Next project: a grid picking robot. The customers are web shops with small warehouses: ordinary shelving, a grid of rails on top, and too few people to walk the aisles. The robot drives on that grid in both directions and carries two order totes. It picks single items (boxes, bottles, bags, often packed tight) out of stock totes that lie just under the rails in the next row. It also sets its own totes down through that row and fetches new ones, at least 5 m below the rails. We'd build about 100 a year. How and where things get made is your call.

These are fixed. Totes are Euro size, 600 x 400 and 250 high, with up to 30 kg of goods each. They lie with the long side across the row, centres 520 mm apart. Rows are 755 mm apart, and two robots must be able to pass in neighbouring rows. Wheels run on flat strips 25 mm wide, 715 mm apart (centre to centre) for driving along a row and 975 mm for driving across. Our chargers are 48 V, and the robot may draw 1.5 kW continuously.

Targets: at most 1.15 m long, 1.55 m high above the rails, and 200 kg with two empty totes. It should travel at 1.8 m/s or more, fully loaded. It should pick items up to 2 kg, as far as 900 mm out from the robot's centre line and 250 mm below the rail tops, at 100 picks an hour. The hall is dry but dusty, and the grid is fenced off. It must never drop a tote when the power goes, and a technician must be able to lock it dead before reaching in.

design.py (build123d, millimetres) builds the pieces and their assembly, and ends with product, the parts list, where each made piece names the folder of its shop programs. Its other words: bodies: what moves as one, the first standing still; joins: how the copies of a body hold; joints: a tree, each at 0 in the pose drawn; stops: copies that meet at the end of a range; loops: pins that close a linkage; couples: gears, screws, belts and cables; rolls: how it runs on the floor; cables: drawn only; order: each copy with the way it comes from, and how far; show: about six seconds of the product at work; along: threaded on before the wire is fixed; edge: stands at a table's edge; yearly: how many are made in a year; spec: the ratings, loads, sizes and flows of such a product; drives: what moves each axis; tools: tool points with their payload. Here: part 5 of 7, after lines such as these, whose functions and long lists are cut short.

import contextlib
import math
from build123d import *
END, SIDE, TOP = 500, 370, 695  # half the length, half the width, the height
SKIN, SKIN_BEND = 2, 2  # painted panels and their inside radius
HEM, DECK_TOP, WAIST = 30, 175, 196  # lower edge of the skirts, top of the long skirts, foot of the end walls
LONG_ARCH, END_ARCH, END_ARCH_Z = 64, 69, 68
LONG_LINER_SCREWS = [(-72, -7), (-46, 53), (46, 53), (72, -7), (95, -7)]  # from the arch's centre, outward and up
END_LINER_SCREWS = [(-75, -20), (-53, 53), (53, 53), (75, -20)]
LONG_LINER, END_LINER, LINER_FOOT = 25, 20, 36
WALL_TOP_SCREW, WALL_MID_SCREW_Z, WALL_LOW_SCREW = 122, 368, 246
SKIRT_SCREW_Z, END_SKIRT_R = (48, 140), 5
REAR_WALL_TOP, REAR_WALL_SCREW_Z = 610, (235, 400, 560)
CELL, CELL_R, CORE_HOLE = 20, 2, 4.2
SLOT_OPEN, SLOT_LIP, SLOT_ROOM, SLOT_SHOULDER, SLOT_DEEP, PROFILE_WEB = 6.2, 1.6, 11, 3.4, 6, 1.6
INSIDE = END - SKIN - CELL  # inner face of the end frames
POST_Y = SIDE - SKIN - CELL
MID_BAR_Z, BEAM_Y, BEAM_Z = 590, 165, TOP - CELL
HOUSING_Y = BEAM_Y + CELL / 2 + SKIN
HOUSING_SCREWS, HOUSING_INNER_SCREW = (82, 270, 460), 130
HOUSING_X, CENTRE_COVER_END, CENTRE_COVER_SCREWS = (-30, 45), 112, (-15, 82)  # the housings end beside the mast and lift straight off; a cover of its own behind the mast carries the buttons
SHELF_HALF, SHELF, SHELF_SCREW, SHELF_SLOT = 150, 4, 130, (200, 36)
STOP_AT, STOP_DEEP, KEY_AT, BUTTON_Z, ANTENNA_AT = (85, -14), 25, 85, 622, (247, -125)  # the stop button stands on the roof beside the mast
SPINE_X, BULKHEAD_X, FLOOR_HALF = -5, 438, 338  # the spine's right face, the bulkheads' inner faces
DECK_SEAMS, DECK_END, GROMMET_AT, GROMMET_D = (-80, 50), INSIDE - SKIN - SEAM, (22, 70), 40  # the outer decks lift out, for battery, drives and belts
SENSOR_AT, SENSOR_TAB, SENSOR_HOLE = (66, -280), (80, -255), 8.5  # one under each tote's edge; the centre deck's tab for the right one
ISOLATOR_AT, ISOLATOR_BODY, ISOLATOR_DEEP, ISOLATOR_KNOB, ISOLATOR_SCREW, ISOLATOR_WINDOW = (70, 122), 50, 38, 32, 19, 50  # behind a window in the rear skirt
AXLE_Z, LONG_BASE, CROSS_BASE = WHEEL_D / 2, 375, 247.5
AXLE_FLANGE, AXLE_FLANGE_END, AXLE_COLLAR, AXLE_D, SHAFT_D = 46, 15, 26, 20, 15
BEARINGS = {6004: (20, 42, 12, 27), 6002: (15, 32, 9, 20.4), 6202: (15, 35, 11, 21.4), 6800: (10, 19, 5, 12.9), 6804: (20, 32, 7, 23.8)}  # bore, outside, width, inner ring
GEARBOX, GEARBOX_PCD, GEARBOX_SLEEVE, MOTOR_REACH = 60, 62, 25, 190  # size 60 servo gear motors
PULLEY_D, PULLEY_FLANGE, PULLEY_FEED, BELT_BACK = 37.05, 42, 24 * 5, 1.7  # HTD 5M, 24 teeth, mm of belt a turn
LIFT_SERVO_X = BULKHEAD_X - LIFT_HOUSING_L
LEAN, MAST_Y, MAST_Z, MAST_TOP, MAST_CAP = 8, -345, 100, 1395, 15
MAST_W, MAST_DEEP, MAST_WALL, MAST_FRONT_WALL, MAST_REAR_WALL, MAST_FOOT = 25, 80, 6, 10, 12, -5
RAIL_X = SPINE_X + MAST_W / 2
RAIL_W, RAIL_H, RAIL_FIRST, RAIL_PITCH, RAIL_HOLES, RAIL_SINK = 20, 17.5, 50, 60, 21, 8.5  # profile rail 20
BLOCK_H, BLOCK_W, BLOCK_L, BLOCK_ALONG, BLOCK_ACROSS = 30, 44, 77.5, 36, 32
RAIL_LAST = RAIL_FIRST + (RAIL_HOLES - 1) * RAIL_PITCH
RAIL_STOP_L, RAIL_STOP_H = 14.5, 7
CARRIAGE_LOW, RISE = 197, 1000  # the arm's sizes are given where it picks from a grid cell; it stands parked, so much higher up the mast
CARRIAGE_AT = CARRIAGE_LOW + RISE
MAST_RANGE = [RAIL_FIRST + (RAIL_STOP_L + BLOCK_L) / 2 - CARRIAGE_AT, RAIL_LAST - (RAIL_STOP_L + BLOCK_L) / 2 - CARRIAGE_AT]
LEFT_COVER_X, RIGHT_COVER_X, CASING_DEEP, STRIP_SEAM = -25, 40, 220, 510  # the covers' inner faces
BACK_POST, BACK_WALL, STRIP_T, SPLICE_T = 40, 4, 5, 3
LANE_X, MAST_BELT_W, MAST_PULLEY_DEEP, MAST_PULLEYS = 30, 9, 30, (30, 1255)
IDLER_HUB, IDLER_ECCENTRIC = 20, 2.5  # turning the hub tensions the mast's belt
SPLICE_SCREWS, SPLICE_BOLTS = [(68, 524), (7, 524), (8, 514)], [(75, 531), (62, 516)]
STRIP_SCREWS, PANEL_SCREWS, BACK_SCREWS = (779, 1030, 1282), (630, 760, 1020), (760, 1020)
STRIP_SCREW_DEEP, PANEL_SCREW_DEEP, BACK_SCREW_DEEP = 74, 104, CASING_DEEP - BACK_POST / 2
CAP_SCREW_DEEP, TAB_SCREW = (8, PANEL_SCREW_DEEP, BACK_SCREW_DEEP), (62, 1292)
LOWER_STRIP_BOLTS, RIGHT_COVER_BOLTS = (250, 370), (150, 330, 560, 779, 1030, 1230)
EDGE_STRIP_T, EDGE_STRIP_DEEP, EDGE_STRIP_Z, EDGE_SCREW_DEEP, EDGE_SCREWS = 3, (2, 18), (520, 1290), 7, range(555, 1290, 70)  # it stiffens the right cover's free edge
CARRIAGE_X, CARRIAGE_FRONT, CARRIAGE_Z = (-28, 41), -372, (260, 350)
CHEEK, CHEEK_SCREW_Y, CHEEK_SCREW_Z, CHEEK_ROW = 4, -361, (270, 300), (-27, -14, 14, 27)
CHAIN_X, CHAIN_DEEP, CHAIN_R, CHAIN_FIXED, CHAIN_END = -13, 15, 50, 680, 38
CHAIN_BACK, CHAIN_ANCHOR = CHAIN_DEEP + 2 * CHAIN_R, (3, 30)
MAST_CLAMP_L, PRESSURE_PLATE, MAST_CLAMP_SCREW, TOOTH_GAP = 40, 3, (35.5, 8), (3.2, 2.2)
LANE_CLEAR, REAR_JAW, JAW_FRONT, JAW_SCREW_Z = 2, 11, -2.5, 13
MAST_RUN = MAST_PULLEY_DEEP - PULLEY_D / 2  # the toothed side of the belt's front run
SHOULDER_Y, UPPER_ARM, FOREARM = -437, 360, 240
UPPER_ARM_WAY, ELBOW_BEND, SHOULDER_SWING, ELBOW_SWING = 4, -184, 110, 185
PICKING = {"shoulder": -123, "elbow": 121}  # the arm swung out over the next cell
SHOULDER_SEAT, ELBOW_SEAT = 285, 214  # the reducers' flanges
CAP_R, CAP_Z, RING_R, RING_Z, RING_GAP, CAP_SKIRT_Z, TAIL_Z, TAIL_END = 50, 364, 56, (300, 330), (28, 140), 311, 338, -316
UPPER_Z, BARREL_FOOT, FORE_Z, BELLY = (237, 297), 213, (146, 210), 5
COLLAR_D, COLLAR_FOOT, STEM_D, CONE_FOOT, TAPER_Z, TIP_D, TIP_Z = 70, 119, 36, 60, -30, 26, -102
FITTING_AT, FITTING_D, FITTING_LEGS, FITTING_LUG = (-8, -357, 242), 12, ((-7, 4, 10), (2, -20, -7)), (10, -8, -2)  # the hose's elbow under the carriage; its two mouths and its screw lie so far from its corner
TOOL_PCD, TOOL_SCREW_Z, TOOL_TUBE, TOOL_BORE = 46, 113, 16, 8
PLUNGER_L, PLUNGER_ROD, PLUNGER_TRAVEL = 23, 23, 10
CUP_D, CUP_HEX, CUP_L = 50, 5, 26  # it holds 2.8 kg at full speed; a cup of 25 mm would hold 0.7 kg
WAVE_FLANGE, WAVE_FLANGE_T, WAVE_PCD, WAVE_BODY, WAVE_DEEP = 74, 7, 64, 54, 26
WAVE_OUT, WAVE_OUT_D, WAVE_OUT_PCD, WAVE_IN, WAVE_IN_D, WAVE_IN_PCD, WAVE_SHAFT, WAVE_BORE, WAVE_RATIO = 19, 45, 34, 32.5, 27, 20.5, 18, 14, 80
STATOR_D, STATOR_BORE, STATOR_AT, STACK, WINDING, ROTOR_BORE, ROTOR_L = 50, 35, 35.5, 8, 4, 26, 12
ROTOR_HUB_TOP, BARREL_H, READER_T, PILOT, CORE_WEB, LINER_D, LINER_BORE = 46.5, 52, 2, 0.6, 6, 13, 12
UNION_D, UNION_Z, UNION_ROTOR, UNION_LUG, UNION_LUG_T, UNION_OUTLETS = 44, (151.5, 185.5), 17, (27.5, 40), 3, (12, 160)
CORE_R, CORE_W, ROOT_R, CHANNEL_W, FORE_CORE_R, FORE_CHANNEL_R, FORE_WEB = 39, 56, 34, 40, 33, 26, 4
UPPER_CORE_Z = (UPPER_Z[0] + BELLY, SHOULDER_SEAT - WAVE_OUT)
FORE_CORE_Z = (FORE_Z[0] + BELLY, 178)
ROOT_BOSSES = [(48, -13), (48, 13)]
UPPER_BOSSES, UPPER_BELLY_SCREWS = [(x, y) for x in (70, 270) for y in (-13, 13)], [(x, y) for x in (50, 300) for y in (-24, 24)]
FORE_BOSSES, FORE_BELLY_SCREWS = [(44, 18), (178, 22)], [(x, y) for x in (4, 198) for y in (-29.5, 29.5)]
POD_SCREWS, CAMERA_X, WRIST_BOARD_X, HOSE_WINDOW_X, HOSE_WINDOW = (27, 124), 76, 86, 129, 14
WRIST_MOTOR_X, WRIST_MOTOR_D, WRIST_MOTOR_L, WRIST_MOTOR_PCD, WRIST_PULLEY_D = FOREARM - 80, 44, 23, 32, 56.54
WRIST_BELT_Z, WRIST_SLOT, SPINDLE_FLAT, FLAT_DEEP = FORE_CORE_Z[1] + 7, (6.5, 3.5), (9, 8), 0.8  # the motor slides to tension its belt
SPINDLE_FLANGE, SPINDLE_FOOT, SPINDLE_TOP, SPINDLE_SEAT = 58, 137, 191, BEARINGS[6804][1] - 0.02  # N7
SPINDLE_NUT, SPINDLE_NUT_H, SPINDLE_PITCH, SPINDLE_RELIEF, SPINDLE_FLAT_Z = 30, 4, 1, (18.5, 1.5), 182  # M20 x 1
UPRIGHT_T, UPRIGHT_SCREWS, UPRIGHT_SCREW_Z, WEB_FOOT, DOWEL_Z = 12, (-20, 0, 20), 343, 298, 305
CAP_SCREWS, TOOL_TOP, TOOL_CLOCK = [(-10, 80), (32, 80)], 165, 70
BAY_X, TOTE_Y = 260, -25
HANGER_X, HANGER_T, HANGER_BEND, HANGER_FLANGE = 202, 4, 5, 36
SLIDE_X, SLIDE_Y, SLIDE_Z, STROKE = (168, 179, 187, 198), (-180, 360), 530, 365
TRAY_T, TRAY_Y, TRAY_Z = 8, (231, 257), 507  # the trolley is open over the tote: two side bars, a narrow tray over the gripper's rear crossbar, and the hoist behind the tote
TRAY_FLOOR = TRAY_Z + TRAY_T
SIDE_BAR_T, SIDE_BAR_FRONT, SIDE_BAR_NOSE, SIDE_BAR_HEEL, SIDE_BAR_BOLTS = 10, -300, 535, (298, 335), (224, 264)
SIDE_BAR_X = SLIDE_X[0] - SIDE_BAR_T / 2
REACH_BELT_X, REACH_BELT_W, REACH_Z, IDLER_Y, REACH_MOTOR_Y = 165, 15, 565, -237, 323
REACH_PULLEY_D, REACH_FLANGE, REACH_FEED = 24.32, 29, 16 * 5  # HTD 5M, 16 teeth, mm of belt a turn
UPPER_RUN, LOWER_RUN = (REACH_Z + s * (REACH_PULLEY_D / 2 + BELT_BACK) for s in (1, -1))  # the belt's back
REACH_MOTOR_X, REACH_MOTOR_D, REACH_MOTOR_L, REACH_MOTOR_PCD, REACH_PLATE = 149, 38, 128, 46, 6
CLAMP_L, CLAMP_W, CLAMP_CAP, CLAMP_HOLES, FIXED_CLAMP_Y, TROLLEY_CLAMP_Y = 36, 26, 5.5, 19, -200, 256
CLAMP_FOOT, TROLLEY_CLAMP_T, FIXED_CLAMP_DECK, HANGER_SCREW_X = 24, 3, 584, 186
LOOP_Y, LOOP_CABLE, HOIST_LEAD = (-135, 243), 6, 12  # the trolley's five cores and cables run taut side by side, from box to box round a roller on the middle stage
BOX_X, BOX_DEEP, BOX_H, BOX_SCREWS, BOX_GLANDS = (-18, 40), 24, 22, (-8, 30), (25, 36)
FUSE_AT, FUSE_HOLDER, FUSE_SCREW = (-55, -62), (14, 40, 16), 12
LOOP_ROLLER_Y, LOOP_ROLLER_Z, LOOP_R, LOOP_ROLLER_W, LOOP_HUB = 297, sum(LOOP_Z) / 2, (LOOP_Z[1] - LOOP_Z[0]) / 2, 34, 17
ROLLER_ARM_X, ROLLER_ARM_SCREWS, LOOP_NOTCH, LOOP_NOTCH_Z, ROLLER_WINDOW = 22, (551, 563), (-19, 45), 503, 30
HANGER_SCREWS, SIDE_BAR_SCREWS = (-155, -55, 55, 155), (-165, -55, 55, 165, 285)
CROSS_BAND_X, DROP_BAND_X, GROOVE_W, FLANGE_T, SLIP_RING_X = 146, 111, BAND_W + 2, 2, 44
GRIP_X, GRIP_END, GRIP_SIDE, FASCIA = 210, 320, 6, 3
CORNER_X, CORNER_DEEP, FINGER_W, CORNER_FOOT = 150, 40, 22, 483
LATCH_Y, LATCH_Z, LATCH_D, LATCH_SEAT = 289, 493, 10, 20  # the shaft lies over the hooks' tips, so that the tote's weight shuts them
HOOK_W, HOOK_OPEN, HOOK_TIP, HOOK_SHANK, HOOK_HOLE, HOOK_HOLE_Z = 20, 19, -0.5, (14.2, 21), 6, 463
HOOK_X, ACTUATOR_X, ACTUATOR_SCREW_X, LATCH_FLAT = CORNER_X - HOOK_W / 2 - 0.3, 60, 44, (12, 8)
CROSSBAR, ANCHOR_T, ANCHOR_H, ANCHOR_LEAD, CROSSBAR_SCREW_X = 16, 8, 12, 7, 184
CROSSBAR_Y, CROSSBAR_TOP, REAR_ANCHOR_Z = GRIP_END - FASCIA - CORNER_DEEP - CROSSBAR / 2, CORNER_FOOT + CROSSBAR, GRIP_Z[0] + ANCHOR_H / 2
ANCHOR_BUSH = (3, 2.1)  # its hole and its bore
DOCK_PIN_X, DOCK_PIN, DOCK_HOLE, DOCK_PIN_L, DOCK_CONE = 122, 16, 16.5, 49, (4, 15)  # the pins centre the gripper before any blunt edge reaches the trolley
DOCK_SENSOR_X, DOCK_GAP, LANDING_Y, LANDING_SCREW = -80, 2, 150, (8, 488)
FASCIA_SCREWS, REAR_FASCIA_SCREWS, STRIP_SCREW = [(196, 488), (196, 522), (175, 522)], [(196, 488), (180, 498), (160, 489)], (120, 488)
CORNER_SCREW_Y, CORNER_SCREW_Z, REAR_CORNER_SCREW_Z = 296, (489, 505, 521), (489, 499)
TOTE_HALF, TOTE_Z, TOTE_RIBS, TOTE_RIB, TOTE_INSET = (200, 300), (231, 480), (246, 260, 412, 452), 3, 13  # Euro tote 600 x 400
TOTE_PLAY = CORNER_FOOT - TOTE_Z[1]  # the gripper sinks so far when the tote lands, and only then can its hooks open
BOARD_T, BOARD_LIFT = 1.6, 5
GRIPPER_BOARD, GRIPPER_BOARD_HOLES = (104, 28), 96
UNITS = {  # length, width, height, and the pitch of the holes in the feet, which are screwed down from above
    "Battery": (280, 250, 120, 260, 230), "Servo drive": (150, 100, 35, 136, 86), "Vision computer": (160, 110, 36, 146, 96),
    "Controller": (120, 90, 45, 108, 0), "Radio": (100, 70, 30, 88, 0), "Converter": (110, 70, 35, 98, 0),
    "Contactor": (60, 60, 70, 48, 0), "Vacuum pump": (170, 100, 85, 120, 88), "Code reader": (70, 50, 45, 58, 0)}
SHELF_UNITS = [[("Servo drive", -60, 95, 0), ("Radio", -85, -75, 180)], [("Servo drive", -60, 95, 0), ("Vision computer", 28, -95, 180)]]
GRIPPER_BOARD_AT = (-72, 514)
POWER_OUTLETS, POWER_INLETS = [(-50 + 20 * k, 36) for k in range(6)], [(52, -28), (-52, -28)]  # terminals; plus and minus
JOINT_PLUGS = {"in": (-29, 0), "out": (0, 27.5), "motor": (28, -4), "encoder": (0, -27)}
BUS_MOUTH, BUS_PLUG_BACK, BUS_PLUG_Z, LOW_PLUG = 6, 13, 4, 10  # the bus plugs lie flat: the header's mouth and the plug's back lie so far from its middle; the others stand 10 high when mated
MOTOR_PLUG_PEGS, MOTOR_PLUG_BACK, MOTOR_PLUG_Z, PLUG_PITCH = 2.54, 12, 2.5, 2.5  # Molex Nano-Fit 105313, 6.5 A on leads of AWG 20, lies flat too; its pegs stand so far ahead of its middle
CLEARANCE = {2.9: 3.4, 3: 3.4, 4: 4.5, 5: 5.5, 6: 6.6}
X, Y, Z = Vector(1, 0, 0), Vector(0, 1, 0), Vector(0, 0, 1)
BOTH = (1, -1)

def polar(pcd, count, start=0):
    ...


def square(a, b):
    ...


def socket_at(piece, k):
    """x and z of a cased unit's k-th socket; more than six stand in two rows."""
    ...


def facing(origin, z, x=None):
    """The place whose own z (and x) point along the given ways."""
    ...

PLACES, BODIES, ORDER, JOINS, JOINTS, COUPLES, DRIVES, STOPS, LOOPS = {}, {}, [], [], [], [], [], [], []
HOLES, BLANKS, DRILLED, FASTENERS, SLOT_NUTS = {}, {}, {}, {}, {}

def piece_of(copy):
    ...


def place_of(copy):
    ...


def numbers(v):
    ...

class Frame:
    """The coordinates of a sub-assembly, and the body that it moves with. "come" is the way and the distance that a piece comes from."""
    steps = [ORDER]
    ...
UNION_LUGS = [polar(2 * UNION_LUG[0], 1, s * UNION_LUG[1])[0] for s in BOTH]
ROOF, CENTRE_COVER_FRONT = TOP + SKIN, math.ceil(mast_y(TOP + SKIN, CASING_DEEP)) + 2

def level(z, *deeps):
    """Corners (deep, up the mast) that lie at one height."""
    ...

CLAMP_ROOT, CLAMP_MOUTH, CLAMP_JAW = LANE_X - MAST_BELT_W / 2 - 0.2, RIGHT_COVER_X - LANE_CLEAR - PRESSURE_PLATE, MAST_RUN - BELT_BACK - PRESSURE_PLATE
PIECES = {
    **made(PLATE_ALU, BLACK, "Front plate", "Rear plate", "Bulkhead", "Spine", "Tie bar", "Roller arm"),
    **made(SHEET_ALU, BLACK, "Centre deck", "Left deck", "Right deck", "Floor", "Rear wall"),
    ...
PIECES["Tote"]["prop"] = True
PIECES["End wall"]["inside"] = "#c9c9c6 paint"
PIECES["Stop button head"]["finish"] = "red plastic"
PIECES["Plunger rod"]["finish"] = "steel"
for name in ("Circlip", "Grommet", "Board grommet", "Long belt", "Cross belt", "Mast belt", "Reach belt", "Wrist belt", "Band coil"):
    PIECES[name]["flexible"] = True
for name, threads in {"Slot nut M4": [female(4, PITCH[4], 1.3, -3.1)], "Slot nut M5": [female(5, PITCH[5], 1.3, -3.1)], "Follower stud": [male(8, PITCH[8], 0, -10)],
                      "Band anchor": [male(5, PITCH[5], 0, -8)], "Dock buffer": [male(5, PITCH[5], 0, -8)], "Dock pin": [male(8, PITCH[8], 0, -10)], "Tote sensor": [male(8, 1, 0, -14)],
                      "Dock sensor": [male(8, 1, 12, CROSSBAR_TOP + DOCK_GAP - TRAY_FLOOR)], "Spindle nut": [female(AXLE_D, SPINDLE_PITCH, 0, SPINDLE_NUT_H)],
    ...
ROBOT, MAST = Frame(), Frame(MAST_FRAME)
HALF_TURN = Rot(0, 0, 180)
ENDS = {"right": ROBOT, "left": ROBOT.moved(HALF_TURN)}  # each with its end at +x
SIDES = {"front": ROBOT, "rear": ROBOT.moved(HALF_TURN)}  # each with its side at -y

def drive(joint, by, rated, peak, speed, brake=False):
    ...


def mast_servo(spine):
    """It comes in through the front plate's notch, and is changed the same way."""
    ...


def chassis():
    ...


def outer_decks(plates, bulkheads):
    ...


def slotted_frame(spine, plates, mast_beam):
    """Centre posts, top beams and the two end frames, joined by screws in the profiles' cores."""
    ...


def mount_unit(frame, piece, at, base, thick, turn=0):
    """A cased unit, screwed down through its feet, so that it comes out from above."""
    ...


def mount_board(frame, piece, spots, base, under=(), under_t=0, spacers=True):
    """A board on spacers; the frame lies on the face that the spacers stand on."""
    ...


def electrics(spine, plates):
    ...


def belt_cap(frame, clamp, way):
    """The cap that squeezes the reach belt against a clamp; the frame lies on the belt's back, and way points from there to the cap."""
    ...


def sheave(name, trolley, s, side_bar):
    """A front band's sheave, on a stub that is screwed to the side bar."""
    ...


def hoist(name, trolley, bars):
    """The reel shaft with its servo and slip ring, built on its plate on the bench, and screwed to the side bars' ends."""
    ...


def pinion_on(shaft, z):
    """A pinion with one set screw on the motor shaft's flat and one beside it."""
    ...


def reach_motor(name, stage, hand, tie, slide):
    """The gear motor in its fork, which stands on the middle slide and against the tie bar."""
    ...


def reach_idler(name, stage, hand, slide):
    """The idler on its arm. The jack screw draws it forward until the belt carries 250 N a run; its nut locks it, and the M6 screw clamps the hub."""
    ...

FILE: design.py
def telescope(name, hand, beams, mid_bar, shelf):
    """One bay's hangers, rails, trolley and belt drive. hand is 1 where the belt lies at +x."""
    bay = ROBOT.moved(Pos(hand * BAY_X, 0, 0))
    stage, trolley = bay.moved(body=f"{name} stage"), bay.moved(body=f"{name} trolley")
    middle, turn = (SLIDE_X[1] + SLIDE_X[2]) / 2, Rot(0, 0, 90 - 90 * hand)
    hangers, stages, bars, runners = {}, {}, {}, {}
    with bay.aside("telescope", -Y * 760):
        tray = trolley.put("Trolley tray")
        sensor = trolley.moved(Pos(DOCK_SENSOR_X, TOTE_Y + CROSSBAR_Y, TRAY_FLOOR))
        sensor.drill(tray, (0, 0, 0), -Z, SENSOR_HOLE, TRAY_T)
        sensor.put("Dock sensor", Z * 20)
        sensor.put("Sensor nut", Z * 25)
        sensor.put("Sensor nut", -Z * 15, facing((0, 0, -TRAY_T), -Z))
        for s in BOTH:
            trolley.drill(tray, (s * DOCK_PIN_X, TOTE_Y + CROSSBAR_Y, TRAY_Z), Z, DOCK_HOLE, TRAY_T, countersink=DOCK_HOLE + 2)
            bars[s] = trolley.put("Side bar", Z * 20, Pos(s * SIDE_BAR_X, 0, 0))
            trolley.screws("Countersunk screw M5x20", [(s * SIDE_BAR_X, y, TRAY_Z) for y in SIDE_BAR_BOLTS], Z, TRAY_T, [tray], bars[s])
            sheave(name, trolley, s, bars[s])
            at = facing((s * middle, 0, SLIDE_Z), Z * s, X * s)
            fixed, stages[s], runners[s] = bay.fit(X * s * 20, bay.place("Fixed slide", at), stage.place("Middle slide", at), trolley.place("Running slide", at))
            trolley.screws("Button screw M4x14", [(s * (SLIDE_X[0] - SIDE_BAR_T), y, SLIDE_Z) for y in SIDE_BAR_SCREWS], X * s, SIDE_BAR_T, [bars[s]], runners[s])
        box = trolley.put("Junction box", Z * 20, Pos(0, LOOP_Y[1], TRAY_FLOOR))
        trolley.screws("Button screw M4x14", [(x, LOOP_Y[1], TRAY_Z) for x in BOX_SCREWS], Z, TRAY_T, [tray], box)
        hoist(name, trolley, bars)
        tie = stage.put("Tie bar", Y * 20)
        for s in BOTH:
            stage.screws("Countersunk screw M4x16", [(s * SLIDE_X[1], SLIDE_Y[1] + REACH_PLATE, SLIDE_Z + k * 5.5) for k in BOTH], -Y, REACH_PLATE, [tie], stages[s])
        roller = stage.moved(facing((0, LOOP_ROLLER_Y, LOOP_ROLLER_Z), -X * hand, Y))
        with stage.aside("cable roller", Z * 130):
            arm = stage.put("Roller arm", at=Pos(-hand * ROLLER_ARM_X, 0, 0))
            hub, _ = roller.fit(-Z * 20, roller.place("Cable roller hub"), roller.moved(body=f"{name} cable roller").place("Cable roller"))
            roller.screws("Button screw M6x20", [(0, 0, ROLLER_ARM_X + REACH_PLATE / 2)], -Z, REACH_PLATE, [arm], hub)
        stage.screws("Countersunk screw M3x16", [(-hand * ROLLER_ARM_X, SLIDE_Y[1] + REACH_PLATE, z) for z in ROLLER_ARM_SCREWS], -Y, REACH_PLATE, [tie], arm)
        unit, pinion = reach_motor(name, stage, hand, tie, stages[hand])
        wheel, idler = reach_idler(name, stage, hand, stages[hand])
        grip = trolley.moved(Pos(0, TROLLEY_CLAMP_Y, 0) * turn)
        runner = grip.put("Trolley clamp", Z * 30)
        grip.screws("Countersunk screw M4x12", [(SIDE_BAR_X, k * CLAMP_FOOT, LOWER_RUN) for k in BOTH], -Z, TROLLEY_CLAMP_T, [runner], bars[hand])
        band = wheel.put("Reach belt", in_place="wound")
        belt_cap(grip.moved(Pos(REACH_BELT_X, 0, LOWER_RUN)), runner, Z)
        for s in BOTH:
            hangers[s] = bay.put("Hanger", X * s * 20, Rot(0, 0, 90 - 90 * s))
            fixed = f"Fixed slide-{len(PLACES['Fixed slide']) - (s > 0)}"
            bay.screws("Countersunk screw M4x8", [(s * HANGER_X, y, SLIDE_Z) for y in HANGER_SCREWS], -X * s, HANGER_T, [hangers[s]], fixed)
    for s, k in square(1, 1):
        bay.screws("Cap screw M5x45", [(s * HANGER_SCREW_X, k * BEAM_Y, TOP - SLOT_DEEP)], -Z, 2 * CELL - SLOT_DEEP + HANGER_T, [beams[k], hangers[s]], "Lock nut M5", sunk=SLOT_DEEP)
    under = TOP - 2 * CELL - SHELF
    box = bay.put("Junction box", -Z * 25, facing((0, LOOP_Y[0], under), -Z, -X))
    bay.screws("Countersunk screw M4x10", [(-x, LOOP_Y[0], under + SHELF) for x in BOX_SCREWS], -Z, SHELF, [shelf], box)
    fuse = bay.put("Fuse holder", -Z * 25, facing((*FUSE_AT, under), -Z))
    bay.screws("Countersunk screw M3x8", [(FUSE_AT[0], FUSE_AT[1] + k * FUSE_SCREW, under + SHELF) for k in BOTH], -Z, SHELF, [shelf], fuse)
    grip = bay.moved(Pos(0, FIXED_CLAMP_Y, 0) * turn)
    anchor = grip.put("Fixed clamp", -X * 70)
    grip.screws("Button screw M4x10", [(INSIDE - BAY_X - 6, k * 8, MID_BAR_Z) for k in BOTH], X, 6, [anchor], mid_bar, slot=True)
    belt_cap(grip.moved(Pos(REACH_BELT_X, 0, UPPER_RUN)), anchor, -Z)
    bay.joint(f"{name} reach", "slide", stage.body, (0, 0, SLIDE_Z), -Y, range=[0, STROKE])
    stage.joint(trolley.body, "slide", trolley.body, (0, 0, SLIDE_Z), -Y, range=[0, STROKE])
    pulley = f"{name} reach pulley"
    stage.joint(pulley, "hinge", pulley, (hand * REACH_BELT_X, REACH_MOTOR_Y, REACH_Z), X)
    stage.joint(f"{name} reach idler", "hinge", f"{name} reach idler", (hand * REACH_BELT_X, IDLER_Y, REACH_Z), X)
    stage.joint(f"{name} cable roller", "hinge", f"{name} cable roller", (0, LOOP_ROLLER_Y, LOOP_ROLLER_Z), X)
    COUPLES.extend([{"follows": pulley, "drive": f"{name} reach", "ratio": -360 / REACH_FEED, "between": [pinion, anchor], "belt": band},
                    {"follows": trolley.body, "drive": pulley, "ratio": -REACH_FEED / 360, "between": [runner, pinion], "belt": band},
                    {"follows": f"{name} reach idler", "drive": pulley, "between": [idler, pinion], "belt": band}])
    drive(f"{name} reach", unit, 250, 400, 300, True)  # the drive limits the peak to what the belt bears


def gripper_side_plate(frame, s):
    """A side plate with the two switches that tell when it lies on the tote's rim."""
    with frame.aside("gripper side", X * s * 30):
        side = frame.put(f"{'Right' if s > 0 else 'Left'} gripper side")
        for k in BOTH:
            corner = frame.moved(Pos(s * (GRIP_X - GRIP_SIDE), k * LANDING_Y, 0) * Rot(0, 0, 90 - 90 * s))
            sensor = corner.put("Landing sensor", -X * 15)
            corner.screws("Countersunk screw M3x12", [(GRIP_SIDE, j * LANDING_SCREW[0], LANDING_SCREW[1]) for j in BOTH], -X, GRIP_SIDE, [side], sensor)
    return side


def gripper_crossbar(side, piece, guides, *studs):
    """A bar between the guides of one end, with a buffer under each side bar; studs: piece, thread, x, and the face that it stands on."""
    with side.aside("crossbar", Z * 70):
        bar = side.put(piece, at=Pos(0, CROSSBAR_Y, 0))
        for stud, (d, deep), x, way in (("Dock buffer", (5, 8), SIDE_BAR_X, Z), *studs):
            for k in BOTH:
                spot = (k * x, CROSSBAR_Y, CROSSBAR_TOP) if way == Z else (k * x, CROSSBAR_Y - CROSSBAR / 2, CORNER_FOOT + ANCHOR_H / 2)
                side.thread(bar, spot, -way, d, deep)
                side.put(stud, way * 12, facing(spot, way))
    for s in BOTH:
        side.screws("Countersunk screw M5x30", [(s * CROSSBAR_SCREW_X, CROSSBAR_Y - CROSSBAR / 2, CORNER_FOOT + CROSSBAR / 2)], Y, CROSSBAR, [bar], guides[s])
    return bar


def rear_anchors(frame, fascia, strip):
    """The rear bands end outside the fascia; their leads go in through bushes in it."""
    for s in BOTH:
        spot = Vector(s * DROP_BAND_X, GRIP_END, REAR_ANCHOR_Z)
        frame.drill(fascia, spot, -Y, CLEARANCE[5], FASCIA)
        frame.thread(strip, spot - Y * FASCIA, -Y, 5, STRIP_T)
        for sheet in (fascia, strip):
            frame.drill(sheet, spot - X * s * ANCHOR_LEAD, -Y, ANCHOR_BUSH[0], FASCIA + STRIP_T)
        JOINS.append([frame.put("Anchor bush", Y * 12, facing(spot - X * s * ANCHOR_LEAD, -Y)), strip, "glue"])
        frame.put("Band anchor", Y * 12, facing(spot, Y))


def gripper(name, hand):
    frame = Frame(Pos(hand * BAY_X, TOTE_Y, 0), f"{name} gripper")
    ends, guides, face, carried = {"rear": frame, "front": frame.moved(HALF_TURN)}, {}, GRIP_END - FASCIA, f"{name} tote"
    with frame.aside("gripper", [-Z * 42, -Y * 760]):
        TOTES[name] = frame.moved(body=carried).put("Tote")  # it only hangs on the hooks, and stays behind when they open
        sides = {-1: gripper_side_plate(frame, -1)}
        for end, side in ends.items():
            body, flip = f"{name} {end} latch", 1 if end == "rear" else -1
            latch, axis = side.moved(Pos(0, LATCH_Y, LATCH_Z), body), facing((0, LATCH_Y, LATCH_Z), -X, Z)
            with side.aside("gripper end", Y * 40):
                side.moved(body=body).put("Latch shaft", at=axis)
                at = axis * Pos(0, 0, -ACTUATOR_X)
                unit = side.fit(X * 160, side.place("Latch actuator", at), side.moved(body=body).place("Latch actuator sleeve", at))
                latch.set_screw("Set screw M4x5", (ACTUATOR_SCREW_X, 0, LATCH_D / 2 - FLAT_DEEP), -Z, unit[1], 5 + FLAT_DEEP)
                for s in BOTH:
                    x = s * HOOK_X
                    hook = latch.put("Hook", X * s * 45, Pos(x, 0, 0))
                    latch.drill(hook, (x - HOOK_W / 2, 0, 0), X, LATCH_D, HOOK_W, ream=True)
                    latch.drill(hook, (x, HOOK_SHANK[1], HOOK_HOLE_Z - LATCH_Z), -Y, HOOK_HOLE, HOOK_SHANK[1] - HOOK_SHANK[0])  # to pull it open by hand
                    latch.set_screw("Set screw M4x5", (x, 0, LATCH_D / 2 - FLAT_DEEP), -Z, hook, 5 + FLAT_DEEP)
                    guide = guides[end, s * flip] = side.put(f"{end.title()} {'right' if s * flip > 0 else 'left'} guide", X * s * 25)
                    latch.drill(guide, (s * CORNER_X, 0, 0), X * s, LATCH_D + 0.1, LATCH_SEAT - 1, blind=True)
                strip = side.put("Latch strip", Y * 15)
                side.screws("Countersunk screw M3x10", [(ACTUATOR_X, face, LATCH_Z + z) for z in (13, 21)], -Y, STRIP_T, [strip], unit[0])
                if end == "rear":
                    mount_board(side.moved(facing((GRIPPER_BOARD_AT[0], face - STRIP_T, GRIPPER_BOARD_AT[1]), -Y, X)), "Gripper board", [(s * GRIPPER_BOARD_HOLES / 2, 0) for s in BOTH], strip)
                cover = side.put(f"{end.title()} fascia", Y * 15)
                side.screws("Countersunk screw M3x8", [(s * STRIP_SCREW[0], GRIP_END, STRIP_SCREW[1]) for s in BOTH], -Y, FASCIA, [cover], strip)
                for s in BOTH:
                    spots = [(s * x, GRIP_END, z) for x, z in (REAR_FASCIA_SCREWS if end == "rear" else FASCIA_SCREWS)]
                    side.screws("Countersunk screw M3x10", spots, -Y, FASCIA, [cover], guides[end, s * flip])
                if end == "rear":
                    rear_anchors(side, cover, strip)
            side.joint(body, "hinge", body, (0, LATCH_Y, LATCH_Z), X, range=[0, HOOK_OPEN], after={carried: TOTE_PLAY})
            drive(body, unit, 2, 4, 60, True)
        gripper_crossbar(ends["front"], "Front crossbar", {s: guides["front", -s] for s in BOTH}, ("Band anchor", (5, 8), CROSS_BAND_X, -Y))
        rear = gripper_crossbar(frame, "Crossbar", {s: guides["rear", s] for s in BOTH}, ("Dock pin", (8, 10), DOCK_PIN_X, Z))
        sides[1] = gripper_side_plate(frame, 1)
        for s in BOTH:
            for k, end, heights in ((1, "rear", REAR_CORNER_SCREW_Z), (-1, "front", CORNER_SCREW_Z)):
                frame.screws("Countersunk screw M4x16", [(s * GRIP_X, k * CORNER_SCREW_Y, z) for z in heights], -X * s, GRIP_SIDE, [sides[s]], guides[end, s])
    frame.joint(carried, "slide", carried, (0, 0, TOTE_Z[1]), Z, range=[0, TOTE_PLAY], holds_by="load")  # it only rests on the hooks, between the guides
    STOPS.extend([{"joint": carried, "at": 0, "between": [TOTES[name], hook]}, {"joint": carried, "at": TOTE_PLAY, "between": [TOTES[name], rear]}])


def shelves(beams):
    seat, boards = TOP - 2 * CELL, {}
    for hand in BOTH:
        bay = ROBOT.moved(Pos(hand * BAY_X, 0, 0))
        shelf = boards[hand] = bay.put("Shelf", -Z * 50)
        for k in BOTH:
            bay.screws("Button screw M5x8", [(s * SHELF_SCREW, k * BEAM_Y, seat - SHELF) for s in BOTH], Z, SHELF, [shelf], beams[k], slot=True)
    return boards


def centre_cover(rear_beam, cross):
    """It comes forward under the leaning mast, with its stop button and key switch."""
    with ROBOT.aside("centre cover", [Y * 50, Z * 110]):
        cover = ROBOT.put("Centre cover")
        stop, key = ROBOT.moved(Pos(*STOP_AT, ROOF)), ROBOT.moved(facing((KEY_AT, HOUSING_Y, BUTTON_Z), Y))
        stop.fit(Z * 40, stop.place("Stop button"), stop.moved(body="stop button").place("Stop button head"))
        stop.put("Panel nut", -Z * 30)
        stop.joint("stop button", "slide", "stop button", (0, 0, 39), -Z, range=[0, 5])
        key.put("Key switch", Z * 60)
        key.put("Panel nut", -Z * 50)
    ROBOT.screws("Black screw M4x6", [(x, HOUSING_Y, BEAM_Z - CELL / 2) for x in CENTRE_COVER_SCREWS], -Y, SKIN, [cover], rear_beam, slot=True)
    ROBOT.screws("Black screw M4x6", [(SPINE_X + CELL / 2, (CENTRE_COVER_FRONT + HOUSING_Y) / 2, ROOF)], -Z, SKIN, [cover], cross, slot=True)


def housings(beams):
    """They are fitted, and come off, with the mast's casing and the centre cover in place."""
    for hand, piece in zip(BOTH, ("Right housing", "Left housing")):
        with ROBOT.aside("housing", [Z * 170, Y * 560]):
            cover = ROBOT.put(piece)
            if hand > 0:
                antenna = ROBOT.moved(Pos(*ANTENNA_AT, ROOF))
                antenna.put("Antenna", Z * 20)
                antenna.put("Panel nut", -Z * 20)
        for k in BOTH:
            places = (HOUSING_INNER_SCREW, *HOUSING_SCREWS[1:]) if hand > 0 and k > 0 else HOUSING_SCREWS
            ROBOT.screws("Black screw M4x6", [(hand * x, k * HOUSING_Y, BEAM_Z - CELL / 2) for x in places], -Y * k, SKIN, [cover], beams[k], slot=True)


def mast_drive(beam, unit, pulley):
    right, deep, high = SPINE_X + MAST_W, MAST_PULLEY_DEEP, MAST_PULLEYS[1]
    wheel = MAST.moved(facing((LANE_X, deep, high), X, -Z))
    hub, idler = wheel.fit(Z * 20, wheel.place("Mast idler hub"), wheel.moved(body="mast idler").place("Mast idler"))
    wheel.screws("Countersunk screw M6x25", [(0, IDLER_ECCENTRIC, 5.5)], -Z, LANE_X + 5.5 - right, [hub], beam)
    slide = MAST.moved(Pos(0, 0, CARRIAGE_AT), "carriage")
    clamp = slide.put("Mast belt clamp", X * 20)
    band = wheel.put("Mast belt", in_place="wound")
    plate = slide.put("Pressure plate", X * 20)
    spots = [(CLAMP_MOUTH + PRESSURE_PLATE, y, s * JAW_SCREW_Z) for y in ((JAW_FRONT + CLAMP_JAW) / 2, MAST_RUN + (TOOTH_GAP[1] + REAR_JAW) / 2) for s in BOTH]
    slide.screws("Countersunk screw M3x10", spots, -X, PRESSURE_PLATE, [plate], clamp)
    rail, carriage = MAST.fit(-Y * 40, MAST.place("Mast rail", Pos(RAIL_X, 0, 0)), slide.place("Mast block", Pos(RAIL_X, 0, 0)))
    spots = [(RAIL_X, RAIL_SINK - RAIL_H, z) for z in range(RAIL_FIRST + RAIL_PITCH, RAIL_LAST, RAIL_PITCH)]
    MAST.screws("Cap screw M5x16", spots[:-1], Y, RAIL_H - RAIL_SINK, [rail], beam, sunk=RAIL_SINK)
    MAST.screws("Cap screw M5x16", spots[-1:], Y, RAIL_H - RAIL_SINK, [rail], beam, sunk=RAIL_SINK, aside={carriage: numbers(MAST.way(-Z * BLOCK_L))})
    for z, at in zip((RAIL_FIRST, RAIL_LAST), MAST_RANGE):
        stop = MAST.put("Rail stop", -Y * 10, Pos(RAIL_X, 0, z))
        MAST.screws("Cap screw M5x35", [(RAIL_X, -RAIL_H - RAIL_STOP_H, z)], Y, RAIL_H + RAIL_STOP_H, [stop, rail], beam)
        STOPS.append({"joint": "mast", "at": at, "between": [carriage, stop]})
    wedge = CARRIAGE.put("Carriage", -Y * 30)
    slide.screws("Cap screw M5x16", [(RAIL_X + x, -BLOCK_H - 11, z) for x, z in square(BLOCK_ACROSS / 2, BLOCK_ALONG / 2)], Y, 11, [wedge], carriage, sunk=18)
    slide.screws("Cap screw M4x20", [(MAST_CLAMP_SCREW[0], -BLOCK_H - 11, s * MAST_CLAMP_SCREW[1]) for s in BOTH], Y, 11, [wedge], clamp, sunk=18)
    elbow, lug = CARRIAGE.put("Hose elbow", -Z * 20, Pos(FITTING_AT)), Vector(FITTING_AT) + Vector(FITTING_LUG)
    CARRIAGE.screws("Cap screw M3x25", [lug], Z, CARRIAGE_Z[0] - lug.Z, [elbow], wedge)
    side = CARRIAGE_X[0] - CHEEK
    end = slide.put("Chain bracket", -X * 20)
    anchor, (t, long) = MAST.put("Chain anchor", -X * 20), CHAIN_ANCHOR
    MAST.screws("Button screw M4x10", [(SPINE_X - t, STRIP_SCREW_DEEP, CHAIN_FIXED - long / 2 + s * 9) for s in BOTH], X, t, [anchor], beam)
    cheek = CARRIAGE.put("Carriage cheek", -X * 20)
    CARRIAGE.screws("Cap screw M4x12", [(side, CHEEK_SCREW_Y, z) for z in CHEEK_SCREW_Z], X, CHEEK, [cheek], wedge)
    slide.screws("Button screw M4x8", [(side, -13, z) for z in CHEEK_ROW], X, CHEEK, [cheek], end)
    MAST.joint("mast", "slide", "carriage", (RAIL_X, -BLOCK_H, CARRIAGE_AT), Z, range=MAST_RANGE, after=PICKING)  # the arm passes the body only when it is swung out
    MAST.joint("mast idler", "hinge", "mast idler", (LANE_X, deep, high), X)
    COUPLES.extend([{"follows": "mast pulley", "drive": "mast", "ratio": -360 / PULLEY_FEED, "between": [pulley, clamp], "belt": band},
                    {"follows": "mast idler", "drive": "mast pulley", "between": [idler, pulley], "belt": band}])
    drive("mast", unit, 300, 450, 1000, True)  # the drive limits the peak to what the belt bears
    return wedge


def mast_casing(beam):
    left, right, beam_right = LEFT_COVER_X - SKIN, RIGHT_COVER_X + SKIN, SPINE_X + MAST_W
    rim = lambda x, deeps: [(x, *p) for p in level(MAST_TOP - MAST_CAP / 2, *deeps)]
    cap = ROBOT.put("Mast cap", Z * 20)
    post = MAST.put("Back post", -X * 70)
    MAST.fit(X * 20, *(MAST.place("Strip spacer", facing((beam_right, STRIP_SCREW_DEEP, z), X)) for z in RIGHT_COVER_BOLTS))
    with MAST.aside("right mast cover", X * 8):
        cover, edge = MAST.put("Right mast cover"), MAST.put("Edge strip", X * 10)
        MAST.screws("Countersunk screw M3x10", [(RIGHT_COVER_X, EDGE_SCREW_DEEP, z) for z in EDGE_SCREWS], X, SKIN + EDGE_STRIP_T, [cover, edge], "Lock nut M3")
    MAST.screws("Button screw M4x30", [(right, STRIP_SCREW_DEEP, z) for z in RIGHT_COVER_BOLTS], -X, right - beam_right, [cover], beam)
    MAST.screws("Button screw M4x8", [(right, BACK_SCREW_DEEP, z) for z in BACK_SCREWS], -X, SKIN, [cover], post)
    MAST.screws("Button screw M4x12", rim(right, CAP_SCREW_DEEP[::2]), -X, SKIN, [cover], cap)
    MAST.fit(-X * 20, *(MAST.place("Cover spacer", facing((SPINE_X, y, z), -X)) for y, z in SPLICE_BOLTS), *(MAST.place("Strip spacer", facing((SPINE_X, STRIP_SCREW_DEEP, z), -X)) for z in LOWER_STRIP_BOLTS))
    with MAST.aside("left mast cover", -X * 20):
        upper = MAST.put("Upper mast strip")
        splice, seam = MAST.put("Splice plate", X * 10), MAST.put("Seam strip", X * 10)
        panel = MAST.put("Mast panel", -X * 10)
        MAST.screws("Button screw M4x6", [(left, y, z) for y, z in SPLICE_SCREWS], X, SKIN, [upper], splice)
        MAST.screws("Button screw M4x6", [(left, *TAB_SCREW), *((left, STRIP_SCREW_DEEP, z) for z in STRIP_SCREWS)], X, SKIN, [upper], seam)
        MAST.screws("Button screw M4x6", [(left, PANEL_SCREW_DEEP, z) for z in PANEL_SCREWS], X, SKIN, [panel], seam)
    MAST.screws("Button screw M4x30", [(left, y, z) for y, z in SPLICE_BOLTS], X, SPINE_X - left, [upper, splice], beam)
    MAST.screws("Button screw M4x8", [(left, BACK_SCREW_DEEP, z) for z in BACK_SCREWS], X, SKIN, [panel], post)
    MAST.screws("Button screw M4x12", rim(left, CAP_SCREW_DEEP[:1]), X, SKIN, [upper], cap)
    MAST.screws("Button screw M4x12", rim(left, CAP_SCREW_DEEP[1:]), X, SKIN, [panel], cap)
    lower = MAST.put("Lower mast strip", -X * 10)
    MAST.screws("Button screw M4x30", [(left, STRIP_SCREW_DEEP, z) for z in LOWER_STRIP_BOLTS], X, SPINE_X - left, [lower], beam)

def joint_module(name, frame, barrel, link, clock, speed, limits):
    """Stator, reducer with rotor and encoder ring, reader and driver board; the frame lies on the reducer's seat."""
    rotor, out = frame.moved(body=f"{name} rotor"), frame.moved(body=link)
    stator = frame.put("Stator", -Z * 60)
    with frame.aside("reducer", -Z * 60):
        case, output, shaft = frame.fit(None, frame.place("Reducer housing"), out.place("Reducer output", Rot(0, 0, clock)), rotor.place("Reducer input"))
        hub = rotor.put("Rotor hub", Z * 10)
        magnets = rotor.put("Rotor", Z * 20)
    frame.screws("Cap screw M3x14", [(x, y, -WAVE_FLANGE_T) for x, y in polar(WAVE_PCD, 8)], Z, WAVE_FLANGE_T, [], barrel, clear=20)
    ring = rotor.put("Encoder ring", Z * 15)
    rotor.screws("Cap screw M3x20", [(x, y, ROTOR_HUB_TOP + 2) for x, y in polar(WAVE_IN_PCD, 3)], -Z, ROTOR_HUB_TOP + 2 - WAVE_IN, [ring, hub], shaft)
    reader = frame.put("Encoder reader", Z * 10)
    under, deck = [reader], frame.moved(Pos(0, 0, BARREL_H + READER_T))
    if name == "elbow":
        with frame.aside("elbow liner", Z * 95):
            under.append(deck.put("Liner spider"))
            JOINS.append([frame.put("Elbow liner", Z * 95), under[1], "glue"])
    mount_board(deck, "Joint board", polar(WAVE_PCD, 4, 45), barrel, under, READER_T, spacers=name != "elbow")
    frame.put("Board grommet", Z * 15, Pos(0, 0, BARREL_H + READER_T + BOARD_LIFT + BOARD_T))
    JOINS.extend([[stator, barrel, "glue"], [magnets, hub, "glue"]])
    frame.joint(name, "hinge", link, (0, 0, -WAVE_OUT), Z, range=limits)
    frame.joint(rotor.body, "hinge", rotor.body, (0, 0, STATOR_AT), Z)
    COUPLES.append({"follows": rotor.body, "drive": name, "ratio": -WAVE_RATIO, "between": [shaft, output], "unit": True})
    drive(name, (stator, magnets), 7.8, 23, speed)
    return output


def cable_liner(frame, seat, core):
    liner = frame.put("Cable liner", Z * 20, Pos(0, 0, seat))
    JOINS.extend([[liner, core, "glue"], [frame.put("Liner bush", -Z * 40, Pos(0, 0, seat - WAVE_OUT - CORE_WEB)), liner, "glue"]])


def hang_link(frame, seat, core, output):
    spots = [(x, y, seat - WAVE_OUT - CORE_WEB) for x, y in polar(WAVE_OUT_PCD, 8)]
    frame.screws("Cap screw M3x10", spots, Z, CORE_WEB, [core], output, clear=50)


def wrist(fore, core):
    low, top = FORE_CORE_Z
    axis, belt_z, wide = fore.moved(Pos(FOREARM, 0, 0)), WRIST_BELT_Z, BEARINGS[6804][2]
    tool, motor = axis.moved(body="tool"), fore.moved(Pos(WRIST_MOTOR_X, 0, top - FORE_WEB))
    rings = [axis.bearing(6804, -Z * 15, Pos(0, 0, low), "tool")]
    tool.put("Bearing spacer", Z * 25, Pos(0, 0, low + wide))
    rings.append(axis.bearing(6804, Z * 15, Pos(0, 0, top - wide), "tool"))
    spindle = tool.put("Wrist spindle", -Z * 50)
    JOINS.extend([outer, core, "press"] for outer, _ in rings)
    pulley = tool.put("Wrist pulley", Z * 20, Pos(0, 0, belt_z))
    tool.put("Spindle nut", Z * 15, Pos(0, 0, SPINDLE_TOP - SPINDLE_NUT_H))  # it clamps pulley, bearings and spacer against the spindle's shoulder
    tool.set_screw("Set screw M4x10", (AXLE_D / 2 - FLAT_DEEP, 0, SPINDLE_FLAT_Z), -X, pulley, (WRIST_PULLEY_D - AXLE_D) / 2 + FLAT_DEEP)
    tool.thread(spindle, (0, 0, SPINDLE_TOP), -Z, 12, 8)
    at = Pos(0, 0, SPINDLE_TOP)
    tool.fit(Z * 15, tool.place("Swivel stud", at), axis.place("Swivel banjo", at))
    shaft = motor.moved(body="wrist motor")
    with motor.aside("wrist motor", -Z * 50):
        unit = motor.fit(None, motor.place("Wrist motor"), shaft.place("Wrist motor shaft"))
        pinion = pinion_on(shaft, belt_z - top + FORE_WEB)
    motor.screws("Button screw M3x8", [(x, y, FORE_WEB) for x, y in polar(WRIST_MOTOR_PCD, 4, 45)], -Z, FORE_WEB, [core], unit[0])
    band = fore.put("Wrist belt", at=Pos(WRIST_MOTOR_X, 0, belt_z), in_place="wound")
    mount_board(fore.moved(Pos(WRIST_BOARD_X, 0, top)), "Joint board", polar(WAVE_PCD, 4, 45), core)
    axis.joint("wrist", "hinge", "tool", (0, 0, low), Z, range=[-180, 180])
    motor.joint("wrist motor", "hinge", "wrist motor", (0, 0, 0), Z)
    COUPLES.append({"follows": "wrist motor", "drive": "wrist", "between": [pinion, pulley], "belt": band})
    drive("wrist", unit, 0.33, 1, 360)
    return tool, spindle


def arm(wedge):
    shoulder = HEAD.moved(Pos(0, 0, SHOULDER_SEAT))
    back = CARRIAGE_FRONT - SHOULDER_Y - UPRIGHT_T
    spot = Vector(RAIL_X, back + UPRIGHT_T, DOWEL_Z - SHOULDER_SEAT)
    shoulder.put("Dowel", -Y * 15, facing(spot - Y * 8, Y))
    bracket = shoulder.put("Shoulder bracket", -Y * 20)
    for copy, way in ((wedge, Y), (bracket, -Y)):
        shoulder.drill(copy, spot, way, 5, 8, ream=True, blind=True)
    shoulder.screws("Cap screw M5x25", [(x, back, UPRIGHT_SCREW_Z - SHOULDER_SEAT) for x in UPRIGHT_SCREWS], Y, UPRIGHT_T, [bracket], wedge)
    ahead = -90 - UPPER_ARM_WAY
    output = joint_module("shoulder", SHOULDER, bracket, "upper arm", UPPER_ARM_WAY + 90, 180, [ahead - SHOULDER_SWING, ahead + SHOULDER_SWING])
    upper = UPPER
    with upper.aside("upper arm", -Z * 85):
        core = upper.put("Upper arm core")
        cable_liner(upper, SHOULDER_SEAT, core)
        elbow_output = joint_module("elbow", ELBOW, core, "forearm", ELBOW_BEND, 240, [-ELBOW_SWING - ELBOW_BEND, ELBOW_SWING - ELBOW_BEND])
        for piece, bosses in (("Upper arm root", ROOT_BOSSES), ("Upper arm shell", UPPER_BOSSES)):
            shell = upper.put(piece, Z * 130)
            upper.screws("Tapping screw 2.9x13", [(x, y, UPPER_CORE_Z[1] - CORE_WEB) for x, y in bosses], Z, CORE_WEB, [core], shell)
    hang_link(upper, SHOULDER_SEAT, core, output)
    belly = upper.put("Upper arm belly", -Z * 40)
    upper.screws("Countersunk screw M3x12", [(x, y, UPPER_Z[0]) for x, y in UPPER_BELLY_SCREWS], Z, BELLY, [belly], core)
    fore = FORE
    with fore.aside("forearm", -Z * 85):
        core = fore.put("Forearm core")
        tool, spindle = wrist(fore, core)
    hang_link(fore, ELBOW_SEAT, core, elbow_output)
    roof = FORE_CORE_Z[1] - FORE_WEB
    union, _ = fore.fit(-Z * 45, fore.place("Rotary joint"), upper.place("Rotary joint rotor", Pos(UPPER_ARM, 0, 0)))
    fore.screws("Cap screw M3x10", [(x, y, roof - UNION_LUG_T) for x, y in UNION_LUGS], Z, UNION_LUG_T, [union], core, clear=25)
    for hand, piece in zip(BOTH, ("Forearm shell", "Forearm cover")):  # once the leads and the hose are plugged, and the wrist's belt is tight
        shell = fore.put(piece, Y * hand * 50)
        fore.screws("Tapping screw 2.9x13", [(x, hand * y, roof) for x, y in FORE_BOSSES], Z, FORE_WEB, [core], shell, clear=25)
    with fore.aside("camera pod", -Z * 30):
        belly = fore.put("Forearm belly")
        camera = fore.put("Camera", -Z * 10, Pos(CAMERA_X, 0, FORE_Z[0]))
        fore.screws("Cap screw M3x10", [(CAMERA_X + s * 22.5, 0, FORE_CORE_Z[0]) for s in BOTH], -Z, BELLY, [belly], camera)
        pod = fore.put("Camera pod", -Z * 40)
        fore.screws("Tapping screw 2.9x13", [(x, 0, FORE_CORE_Z[0]) for x in POD_SCREWS], -Z, BELLY, [belly], pod)
    fore.screws("Countersunk screw M3x12", [(x, y, FORE_Z[0]) for x, y in FORE_BELLY_SCREWS], Z, BELLY, [belly], core)
    tube = tool.put("Tool tube", -Z * 45)
    JOINS.append([tube, spindle, "glue"])
    sleeve = tool.put("Tool sleeve", -Z * 260)
    tool.screws("Cap screw M4x30", [(x, y, TOOL_SCREW_Z) for x, y in polar(TOOL_PCD, 3, TOOL_CLOCK)], Z, SPINDLE_FOOT - TOOL_SCREW_Z, [sleeve], spindle, clear=225)
    tool.thread(tube, (0, 0, TIP_Z), Z, 10, 10)
    tip = tool.moved(Pos(0, 0, TIP_Z))
    cup = tip.moved(body="cup")
    tip.fit(-Z * 15, tip.place("Plunger"), cup.place("Plunger rod"))
    cup.put("Cup", -Z * 10, Pos(0, 0, -PLUNGER_L - PLUNGER_ROD))
    tip.joint("plunger", "slide", "cup", (0, 0, 0), Z, range=[0, PLUNGER_TRAVEL])
    cap = HEAD.put("Shoulder cap", [-Y * 8, Z * 70])
    HEAD.screws("Countersunk screw M3x20", [(x, y, CAP_Z) for x, y in CAP_SCREWS], -Z, CAP_Z - CARRIAGE_Z[1], [cap], wedge)
    return cup.point(0, 0, -PLUNGER_L - PLUNGER_ROD - CUP_HEX - CUP_L)


def panels(plates, members):
    for side, frame in SIDES.items():
        liners = {s: frame.put("Long arch liner", -Y * 40, facing((s * LONG_BASE, SKIN + LONG_LINER / 2 - SIDE, AXLE_Z), -Y * s, X * s)) for s in BOTH}
        skirt = frame.put(f"{side.title()} skirt", -Y * 40)
        for s in BOTH:
            spots = [(s * (LONG_BASE + x), -SIDE, AXLE_Z + z) for x, z in LONG_LINER_SCREWS]
            frame.screws("Black screw M4x35", spots, Y, SKIN + LONG_LINER, [skirt, liners[s]], plates[side])
    for end, frame in ENDS.items():
        bars, inner, outer = members[end], POST_Y - CELL / 2, POST_Y + CELL / 2
        slots = lambda sheet, bar, spots: frame.screws("Black screw M4x6", [(END, y, z) for y, z in spots], -X, SKIN, [sheet], bar, slot=True)
        with frame.aside("end skirt", X * 40):
            skirt = frame.put("End skirt")
            for s in BOTH:
                liner = frame.put("End arch liner", -X * 10, facing((END - SKIN - END_LINER, s * CROSS_BASE, END_ARCH_Z), X, Y))
                frame.screws("Black screw M4x12", [(END, s * CROSS_BASE + y, END_ARCH_Z + z) for y, z in END_LINER_SCREWS], -X, SKIN, [skirt], liner)
        low = (-WALL_LOW_SCREW, 0, WALL_LOW_SCREW)
        slots(skirt, bars["Bottom bar"], [(y, DECK_TOP + CELL / 2) for y in low])
        wall = frame.put("End wall", X * 30)
        slots(wall, bars["Bottom bar"], [(y, DECK_TOP + 1.5 * CELL) for y in low])
        slots(wall, bars["Top bar"], [(s * WALL_TOP_SCREW, TOP - CELL / 2) for s in BOTH])
        for s, piece in zip(BOTH, ("Right corner cover", "Left corner cover")):
            slots(skirt, bars[s], [(s * inner, z) for z in SKIRT_SCREW_Z])
            slots(wall, bars[s], [(s * outer, z) for z in (WALL_MID_SCREW_Z, TOP - CELL / 2)])
            slots(frame.put(piece, X * 30), bars[s], [(s * outer, SKIRT_SCREW_Z[0])])


def rear_wall(posts):
    wall = ROBOT.put("Rear wall", Y * 50)
    for s, post in zip(BOTH, posts):
        ROBOT.screws("Black screw M4x6", [(s * (INSIDE - SKIN), POST_Y - CELL / 2, z) for z in REAR_WALL_SCREW_Z], X * s, SKIN, [wall], post, slot=True)


CARRIAGE = ROBOT.moved(Pos(MAST.way(Z * RISE)), "carriage")
HEAD = CARRIAGE.moved(Pos(0, SHOULDER_Y, 0))
UPPER = HEAD.moved(Rot(0, 0, UPPER_ARM_WAY), "upper arm")
FORE = UPPER.moved(Pos(UPPER_ARM, 0, 0) * Rot(0, 0, ELBOW_BEND), "forearm")
SHOULDER, ELBOW = HEAD.moved(Pos(0, 0, SHOULDER_SEAT) * Rot(0, 0, -90)), UPPER.moved(Pos(UPPER_ARM, 0, ELBOW_SEAT))
BAYS, REELS, TOTES = {"right": 1, "left": -1}, {}, {}


def assemble():
    spine, plates, bulkheads, beam = chassis()
    beams, cross, members = slotted_frame(spine, plates, beam)
    electrics(spine, plates)
    wedge = mast_drive(beam, *mast_servo(spine))
    rear_wall([members[name][hand] for name, hand in BAYS.items()])
    boards = shelves(beams)
    for name, hand in BAYS.items():
        telescope(name, hand, beams, members[name]["Middle bar"], boards[hand])
    for hand, units in zip(BOTH, SHELF_UNITS):
        for piece, x, y, turn in units:
            mount_unit(ROBOT, piece, (hand * BAY_X + x, y, TOP - 2 * CELL), boards[hand], SHELF, turn)
    mast_casing(beam)
    centre_cover(beams[1], cross)
    housings(beams)
    panels(plates, members)
    outer_decks(plates, bulkheads)
    for name, hand in BAYS.items():
        gripper(name, hand)
    return arm(wedge)


CUP_POINT = assemble()
for name, series in HOLES.items():  # the tapped holes of bought units
    if "bought" in PIECES[name]:
        tapped = [{"male": False, "d": h["d"], "pitch": h["pitch"], "from": numbers(h["at"]), "to": numbers(h["at"] + h["along"] * h["depth"])} for h in series.values() if "pitch" in h]
        if tapped:
            PIECES[name]["threads"] = PIECES[name].get("threads", []) + tapped


# ================================================================ wiring and hose
HOSE = "#f0581c plastic"


def on(frame, x, y, z, way=None):
    return frame.body, frame.point(x, y, z), frame.way(way) if way else None


def via(x, y, z, way=None):
    return on(ROBOT, x, y, z, way)


def socket(copy, k):
    """The mouth of a unit's k-th socket."""
    x, z = socket_at(piece_of(copy), k)
    return on(Frame(place_of(copy)), x, -UNITS[piece_of(copy)][1] / 2 - 6, z, -Y)


def lead(copy, x, y, z, way):
    """A point of a copy, in its own coordinates, where a lead leaves it along way."""
    return on(Frame(place_of(copy), next(body for body, copies in BODIES.items() if copy in copies)), x, y, z, way)


def servo_socket(copy, reach=MOTOR_REACH):
    return lead(copy, reach + 8, 0, GEARBOX / 2, X)


def outlet(k):
    return lead("Power board-1", POWER_OUTLETS[k][0], POWER_OUTLETS[k][1] + 6, BOARD_T + 5, Y)


def joint_plug(board, name):
    return lead(f"Joint board-{board}", *JOINT_PLUGS[name], BOARD_T + LOW_PLUG, Z)


def bus_plug(board, name):
    """From the header's mouth to the plug's back: "in" faces outward, "out" faces the bore. The two are wired alike, and the wrist's board, the last on the bus, is fed at its bore."""
    at, way = Vector(*JOINT_PLUGS[name], BOARD_T + BUS_PLUG_Z), -X if name == "in" else -Y
    return [lead(f"Joint board-{board}", *(at + way * out), way) for out in (BUS_MOUTH, BUS_PLUG_BACK)]


def into_plug(plug):
    mouth, back = plug
    return [*backward([back]), mouth]


def motor_plug(board, pin=1):
    """From the motor header's mouth to its plug's back, in line with one of its three pins."""
    x, y = JOINT_PLUGS["motor"]
    return [lead(f"Joint board-{board}", x + (pin - 1) * PLUG_PITCH, y + out, BOARD_T + MOTOR_PLUG_Z, Y) for out in (BUS_MOUTH, MOTOR_PLUG_BACK)]


def cable(d, *points, finish="black rubber"):
    """Both ends give the way in which the cable leaves them."""
    body, end, way = points[-1]
    points, through = [*points[:-1], (body, end, -way)], []
    for k, (body, at, way) in enumerate(points):
        way = way or (at - points[k - 1][1]).normalized() + (points[k + 1][1] - at).normalized()
        through.append([body, numbers(at), numbers(way.normalized())])
    return {"d": d, "finish": finish, "through": through}


def riser(lane, x, y, top=665):
    """Up from the chassis through the deck's grommet, in one of ten lanes, and on beside the rear centre post."""
    a, b = (centre + off for centre, off in zip(GROMMET_AT, polar(GROMMET_D - 16, 10)[lane]))
    return [via(a, b, 135, Z), via(a, b, 190, Z), via(x, y, 300, Z), via(x, y, top - 35, Z)]


def from_controller(k, y, z):
    """From a socket of the controller through the spine's window."""
    return [socket("Controller-1", k), via(-190, y - 35, z, X), via(-15, y, z, X)]


def to_isolator(x, y, z):
    """Over the battery to one of the four terminals on the isolator's side."""
    return [via(x, 48, 157, Y), via(x, 280, 157, Y), via(x - 45, y, 152, -X - Z * 0.3), via(ISOLATOR_AT[0] + ISOLATOR_BODY / 2, y, z, -X)]


def backward(points):
    return [(body, at, -way if way else None) for body, at, way in points[::-1]]


def chassis_wiring():
    red, drives = "red rubber", [f"Servo drive-{k}" for k in (1, 2, 3)]
    inlet = [lead("Power board-1", x, y, BOARD_T + 8, Z) for x, y in POWER_INLETS]
    across = lambda y, z, way: [via(25 * -way.X, y, z, way), via(35 * way.X, y, z, way)]  # through the spine's window

    def up_from_battery(k, y, z):
        """Round the lift shaft, and on to the isolator."""
        x = socket("Battery-1", k)[1].X
        *way, end = to_isolator(x, y, z)
        return [socket("Battery-1", k), via(x, -24, 120, Z), via(x, 12, 157, Y), *way[1:], *backward([end])]

    return [
        cable(8, *up_from_battery(2, 323, 134), finish=red),
        cable(8, *backward(to_isolator(250, 323, 110)), via(252, 21, 130, -Z), via(255, 21, 90, -Z), socket("Contactor-1", 1), finish=red),
        cable(8, socket("Contactor-1", 2), via(225, -5, 70, -X), via(185, -60, 85, -Y), inlet[0], finish=red),
        cable(8, socket("Battery-1", 0), via(85, -50, 88, -Y), inlet[1]),
        cable(8, lead("Charge contacts-1", 0, 0, 0, Z), via(-100, 150, 85, -Y), via(-65, 10, 100), *across(-10, 90, X), via(125, -10, 100, X), socket("Battery-1", 1)),
        cable(5, *up_from_battery(3, 304, 134)),
        cable(5, *backward(to_isolator(205, 304, 110)), via(205, -15, 155, -Y), via(208, -80, 105), via(210, -125, 60), socket("Converter-1", 0)),
        cable(5, socket("Converter-1", 1), via(190, -160, 70), via(60, -70, 75), *across(-45, 70, -X), via(-190, -25, 62, -X), socket("Controller-1", 0)),
        cable(4, socket("Controller-1", 1), via(-190, -32, 80, X), *across(-30, 80, X), via(240, 5, 55, X), socket("Contactor-1", 0)),
        cable(7, outlet(0), via(45, -15, 50), *across(-15, 58, -X), via(-45, -25, 52), socket(drives[2], 0)),
        cable(7, outlet(1), via(55, -5, 52), *across(0, 58, -X), via(-45, 0, 52), socket(drives[1], 4)),
        cable(7, outlet(2), via(70, 5, 58), *across(10, 68, -X), via(-180, -2, 52, -X), socket(drives[0], 4)),
        cable(4, socket("Controller-1", 9), via(-250, -20, 40, X), via(-150, -22, 32, X), socket(drives[2], 3)),
        cable(4, socket(drives[2], 1), socket(drives[1], 3)),
        cable(4, socket(drives[1], 1), via(-150, 2, 32, -X), via(-207, 2, 32, -X), socket(drives[0], 3)),
        cable(7, socket(drives[0], 0), via(-330, -5, 48, -X), servo_socket("Travel servo-4")),
        cable(7, socket(drives[0], 2), via(-245, 0, 70, Z), via(-200, 60, 105, Y), via(-150, 210, 70, Y), servo_socket("Travel servo-2")),
        cable(7, socket(drives[1], 0), via(-115, -8, 66, X), *across(-55, 58, X), via(40, -150, 60, -Y), via(130, -205, 60), servo_socket("Travel servo-1")),
        cable(7, socket(drives[1], 2), via(-70, 5, 76, X), *across(18, 78, X), via(200, 0, 115, X), via(345, 10, 62, X), servo_socket("Travel servo-3")),
        cable(7, socket(drives[2], 2), via(-92, -28, 70, Z), via(-52, -65, 98, -Y), servo_socket("Mast servo-1")),
        cable(7, socket(drives[2], 4), via(-120, -35, 72, X), *across(-65, 85, X), via(150, -150, 125), via(LIFT_SERVO_X - 78, -215, 130, X), servo_socket("Lift servo-1", MOTOR_REACH - 20)),
        cable(4, socket("Controller-1", 2), via(-235, -28, 75, Z), via(-170, 130, 115, Y), via(-115, 225, 108), lead("Code reader-2", 0, 0, 53, Z)),
        cable(4, socket("Controller-1", 3), via(-200, -40, 92, X), *across(-40, 93, X), via(70, -190, 110, -Y), lead("Code reader-1", 0, 0, 53, Z)),
        cable(4, socket("Controller-1", 4), via(-252, -32, 70, Z), via(-290, -150, 90, -Y), via(-333, -215, 65, -Y), lead("Vacuum pump-1", -85, 0, 38, -X)),
        cable(3, socket("Controller-1", 5), via(-243, -40, 85, Z), via(-200, -170, 140), via(-120, -275, 163, X), lead("Tote sensor-2", -4, 0, -11, -X)),
        cable(3, socket("Controller-1", 13), via(-190, -30, 50, X), *across(-25, 68, X), via(45, -130, 120, -Y), via(60, -235, 160, -Y), lead("Tote sensor-1", 0, 4, -11, Y)),
    ]
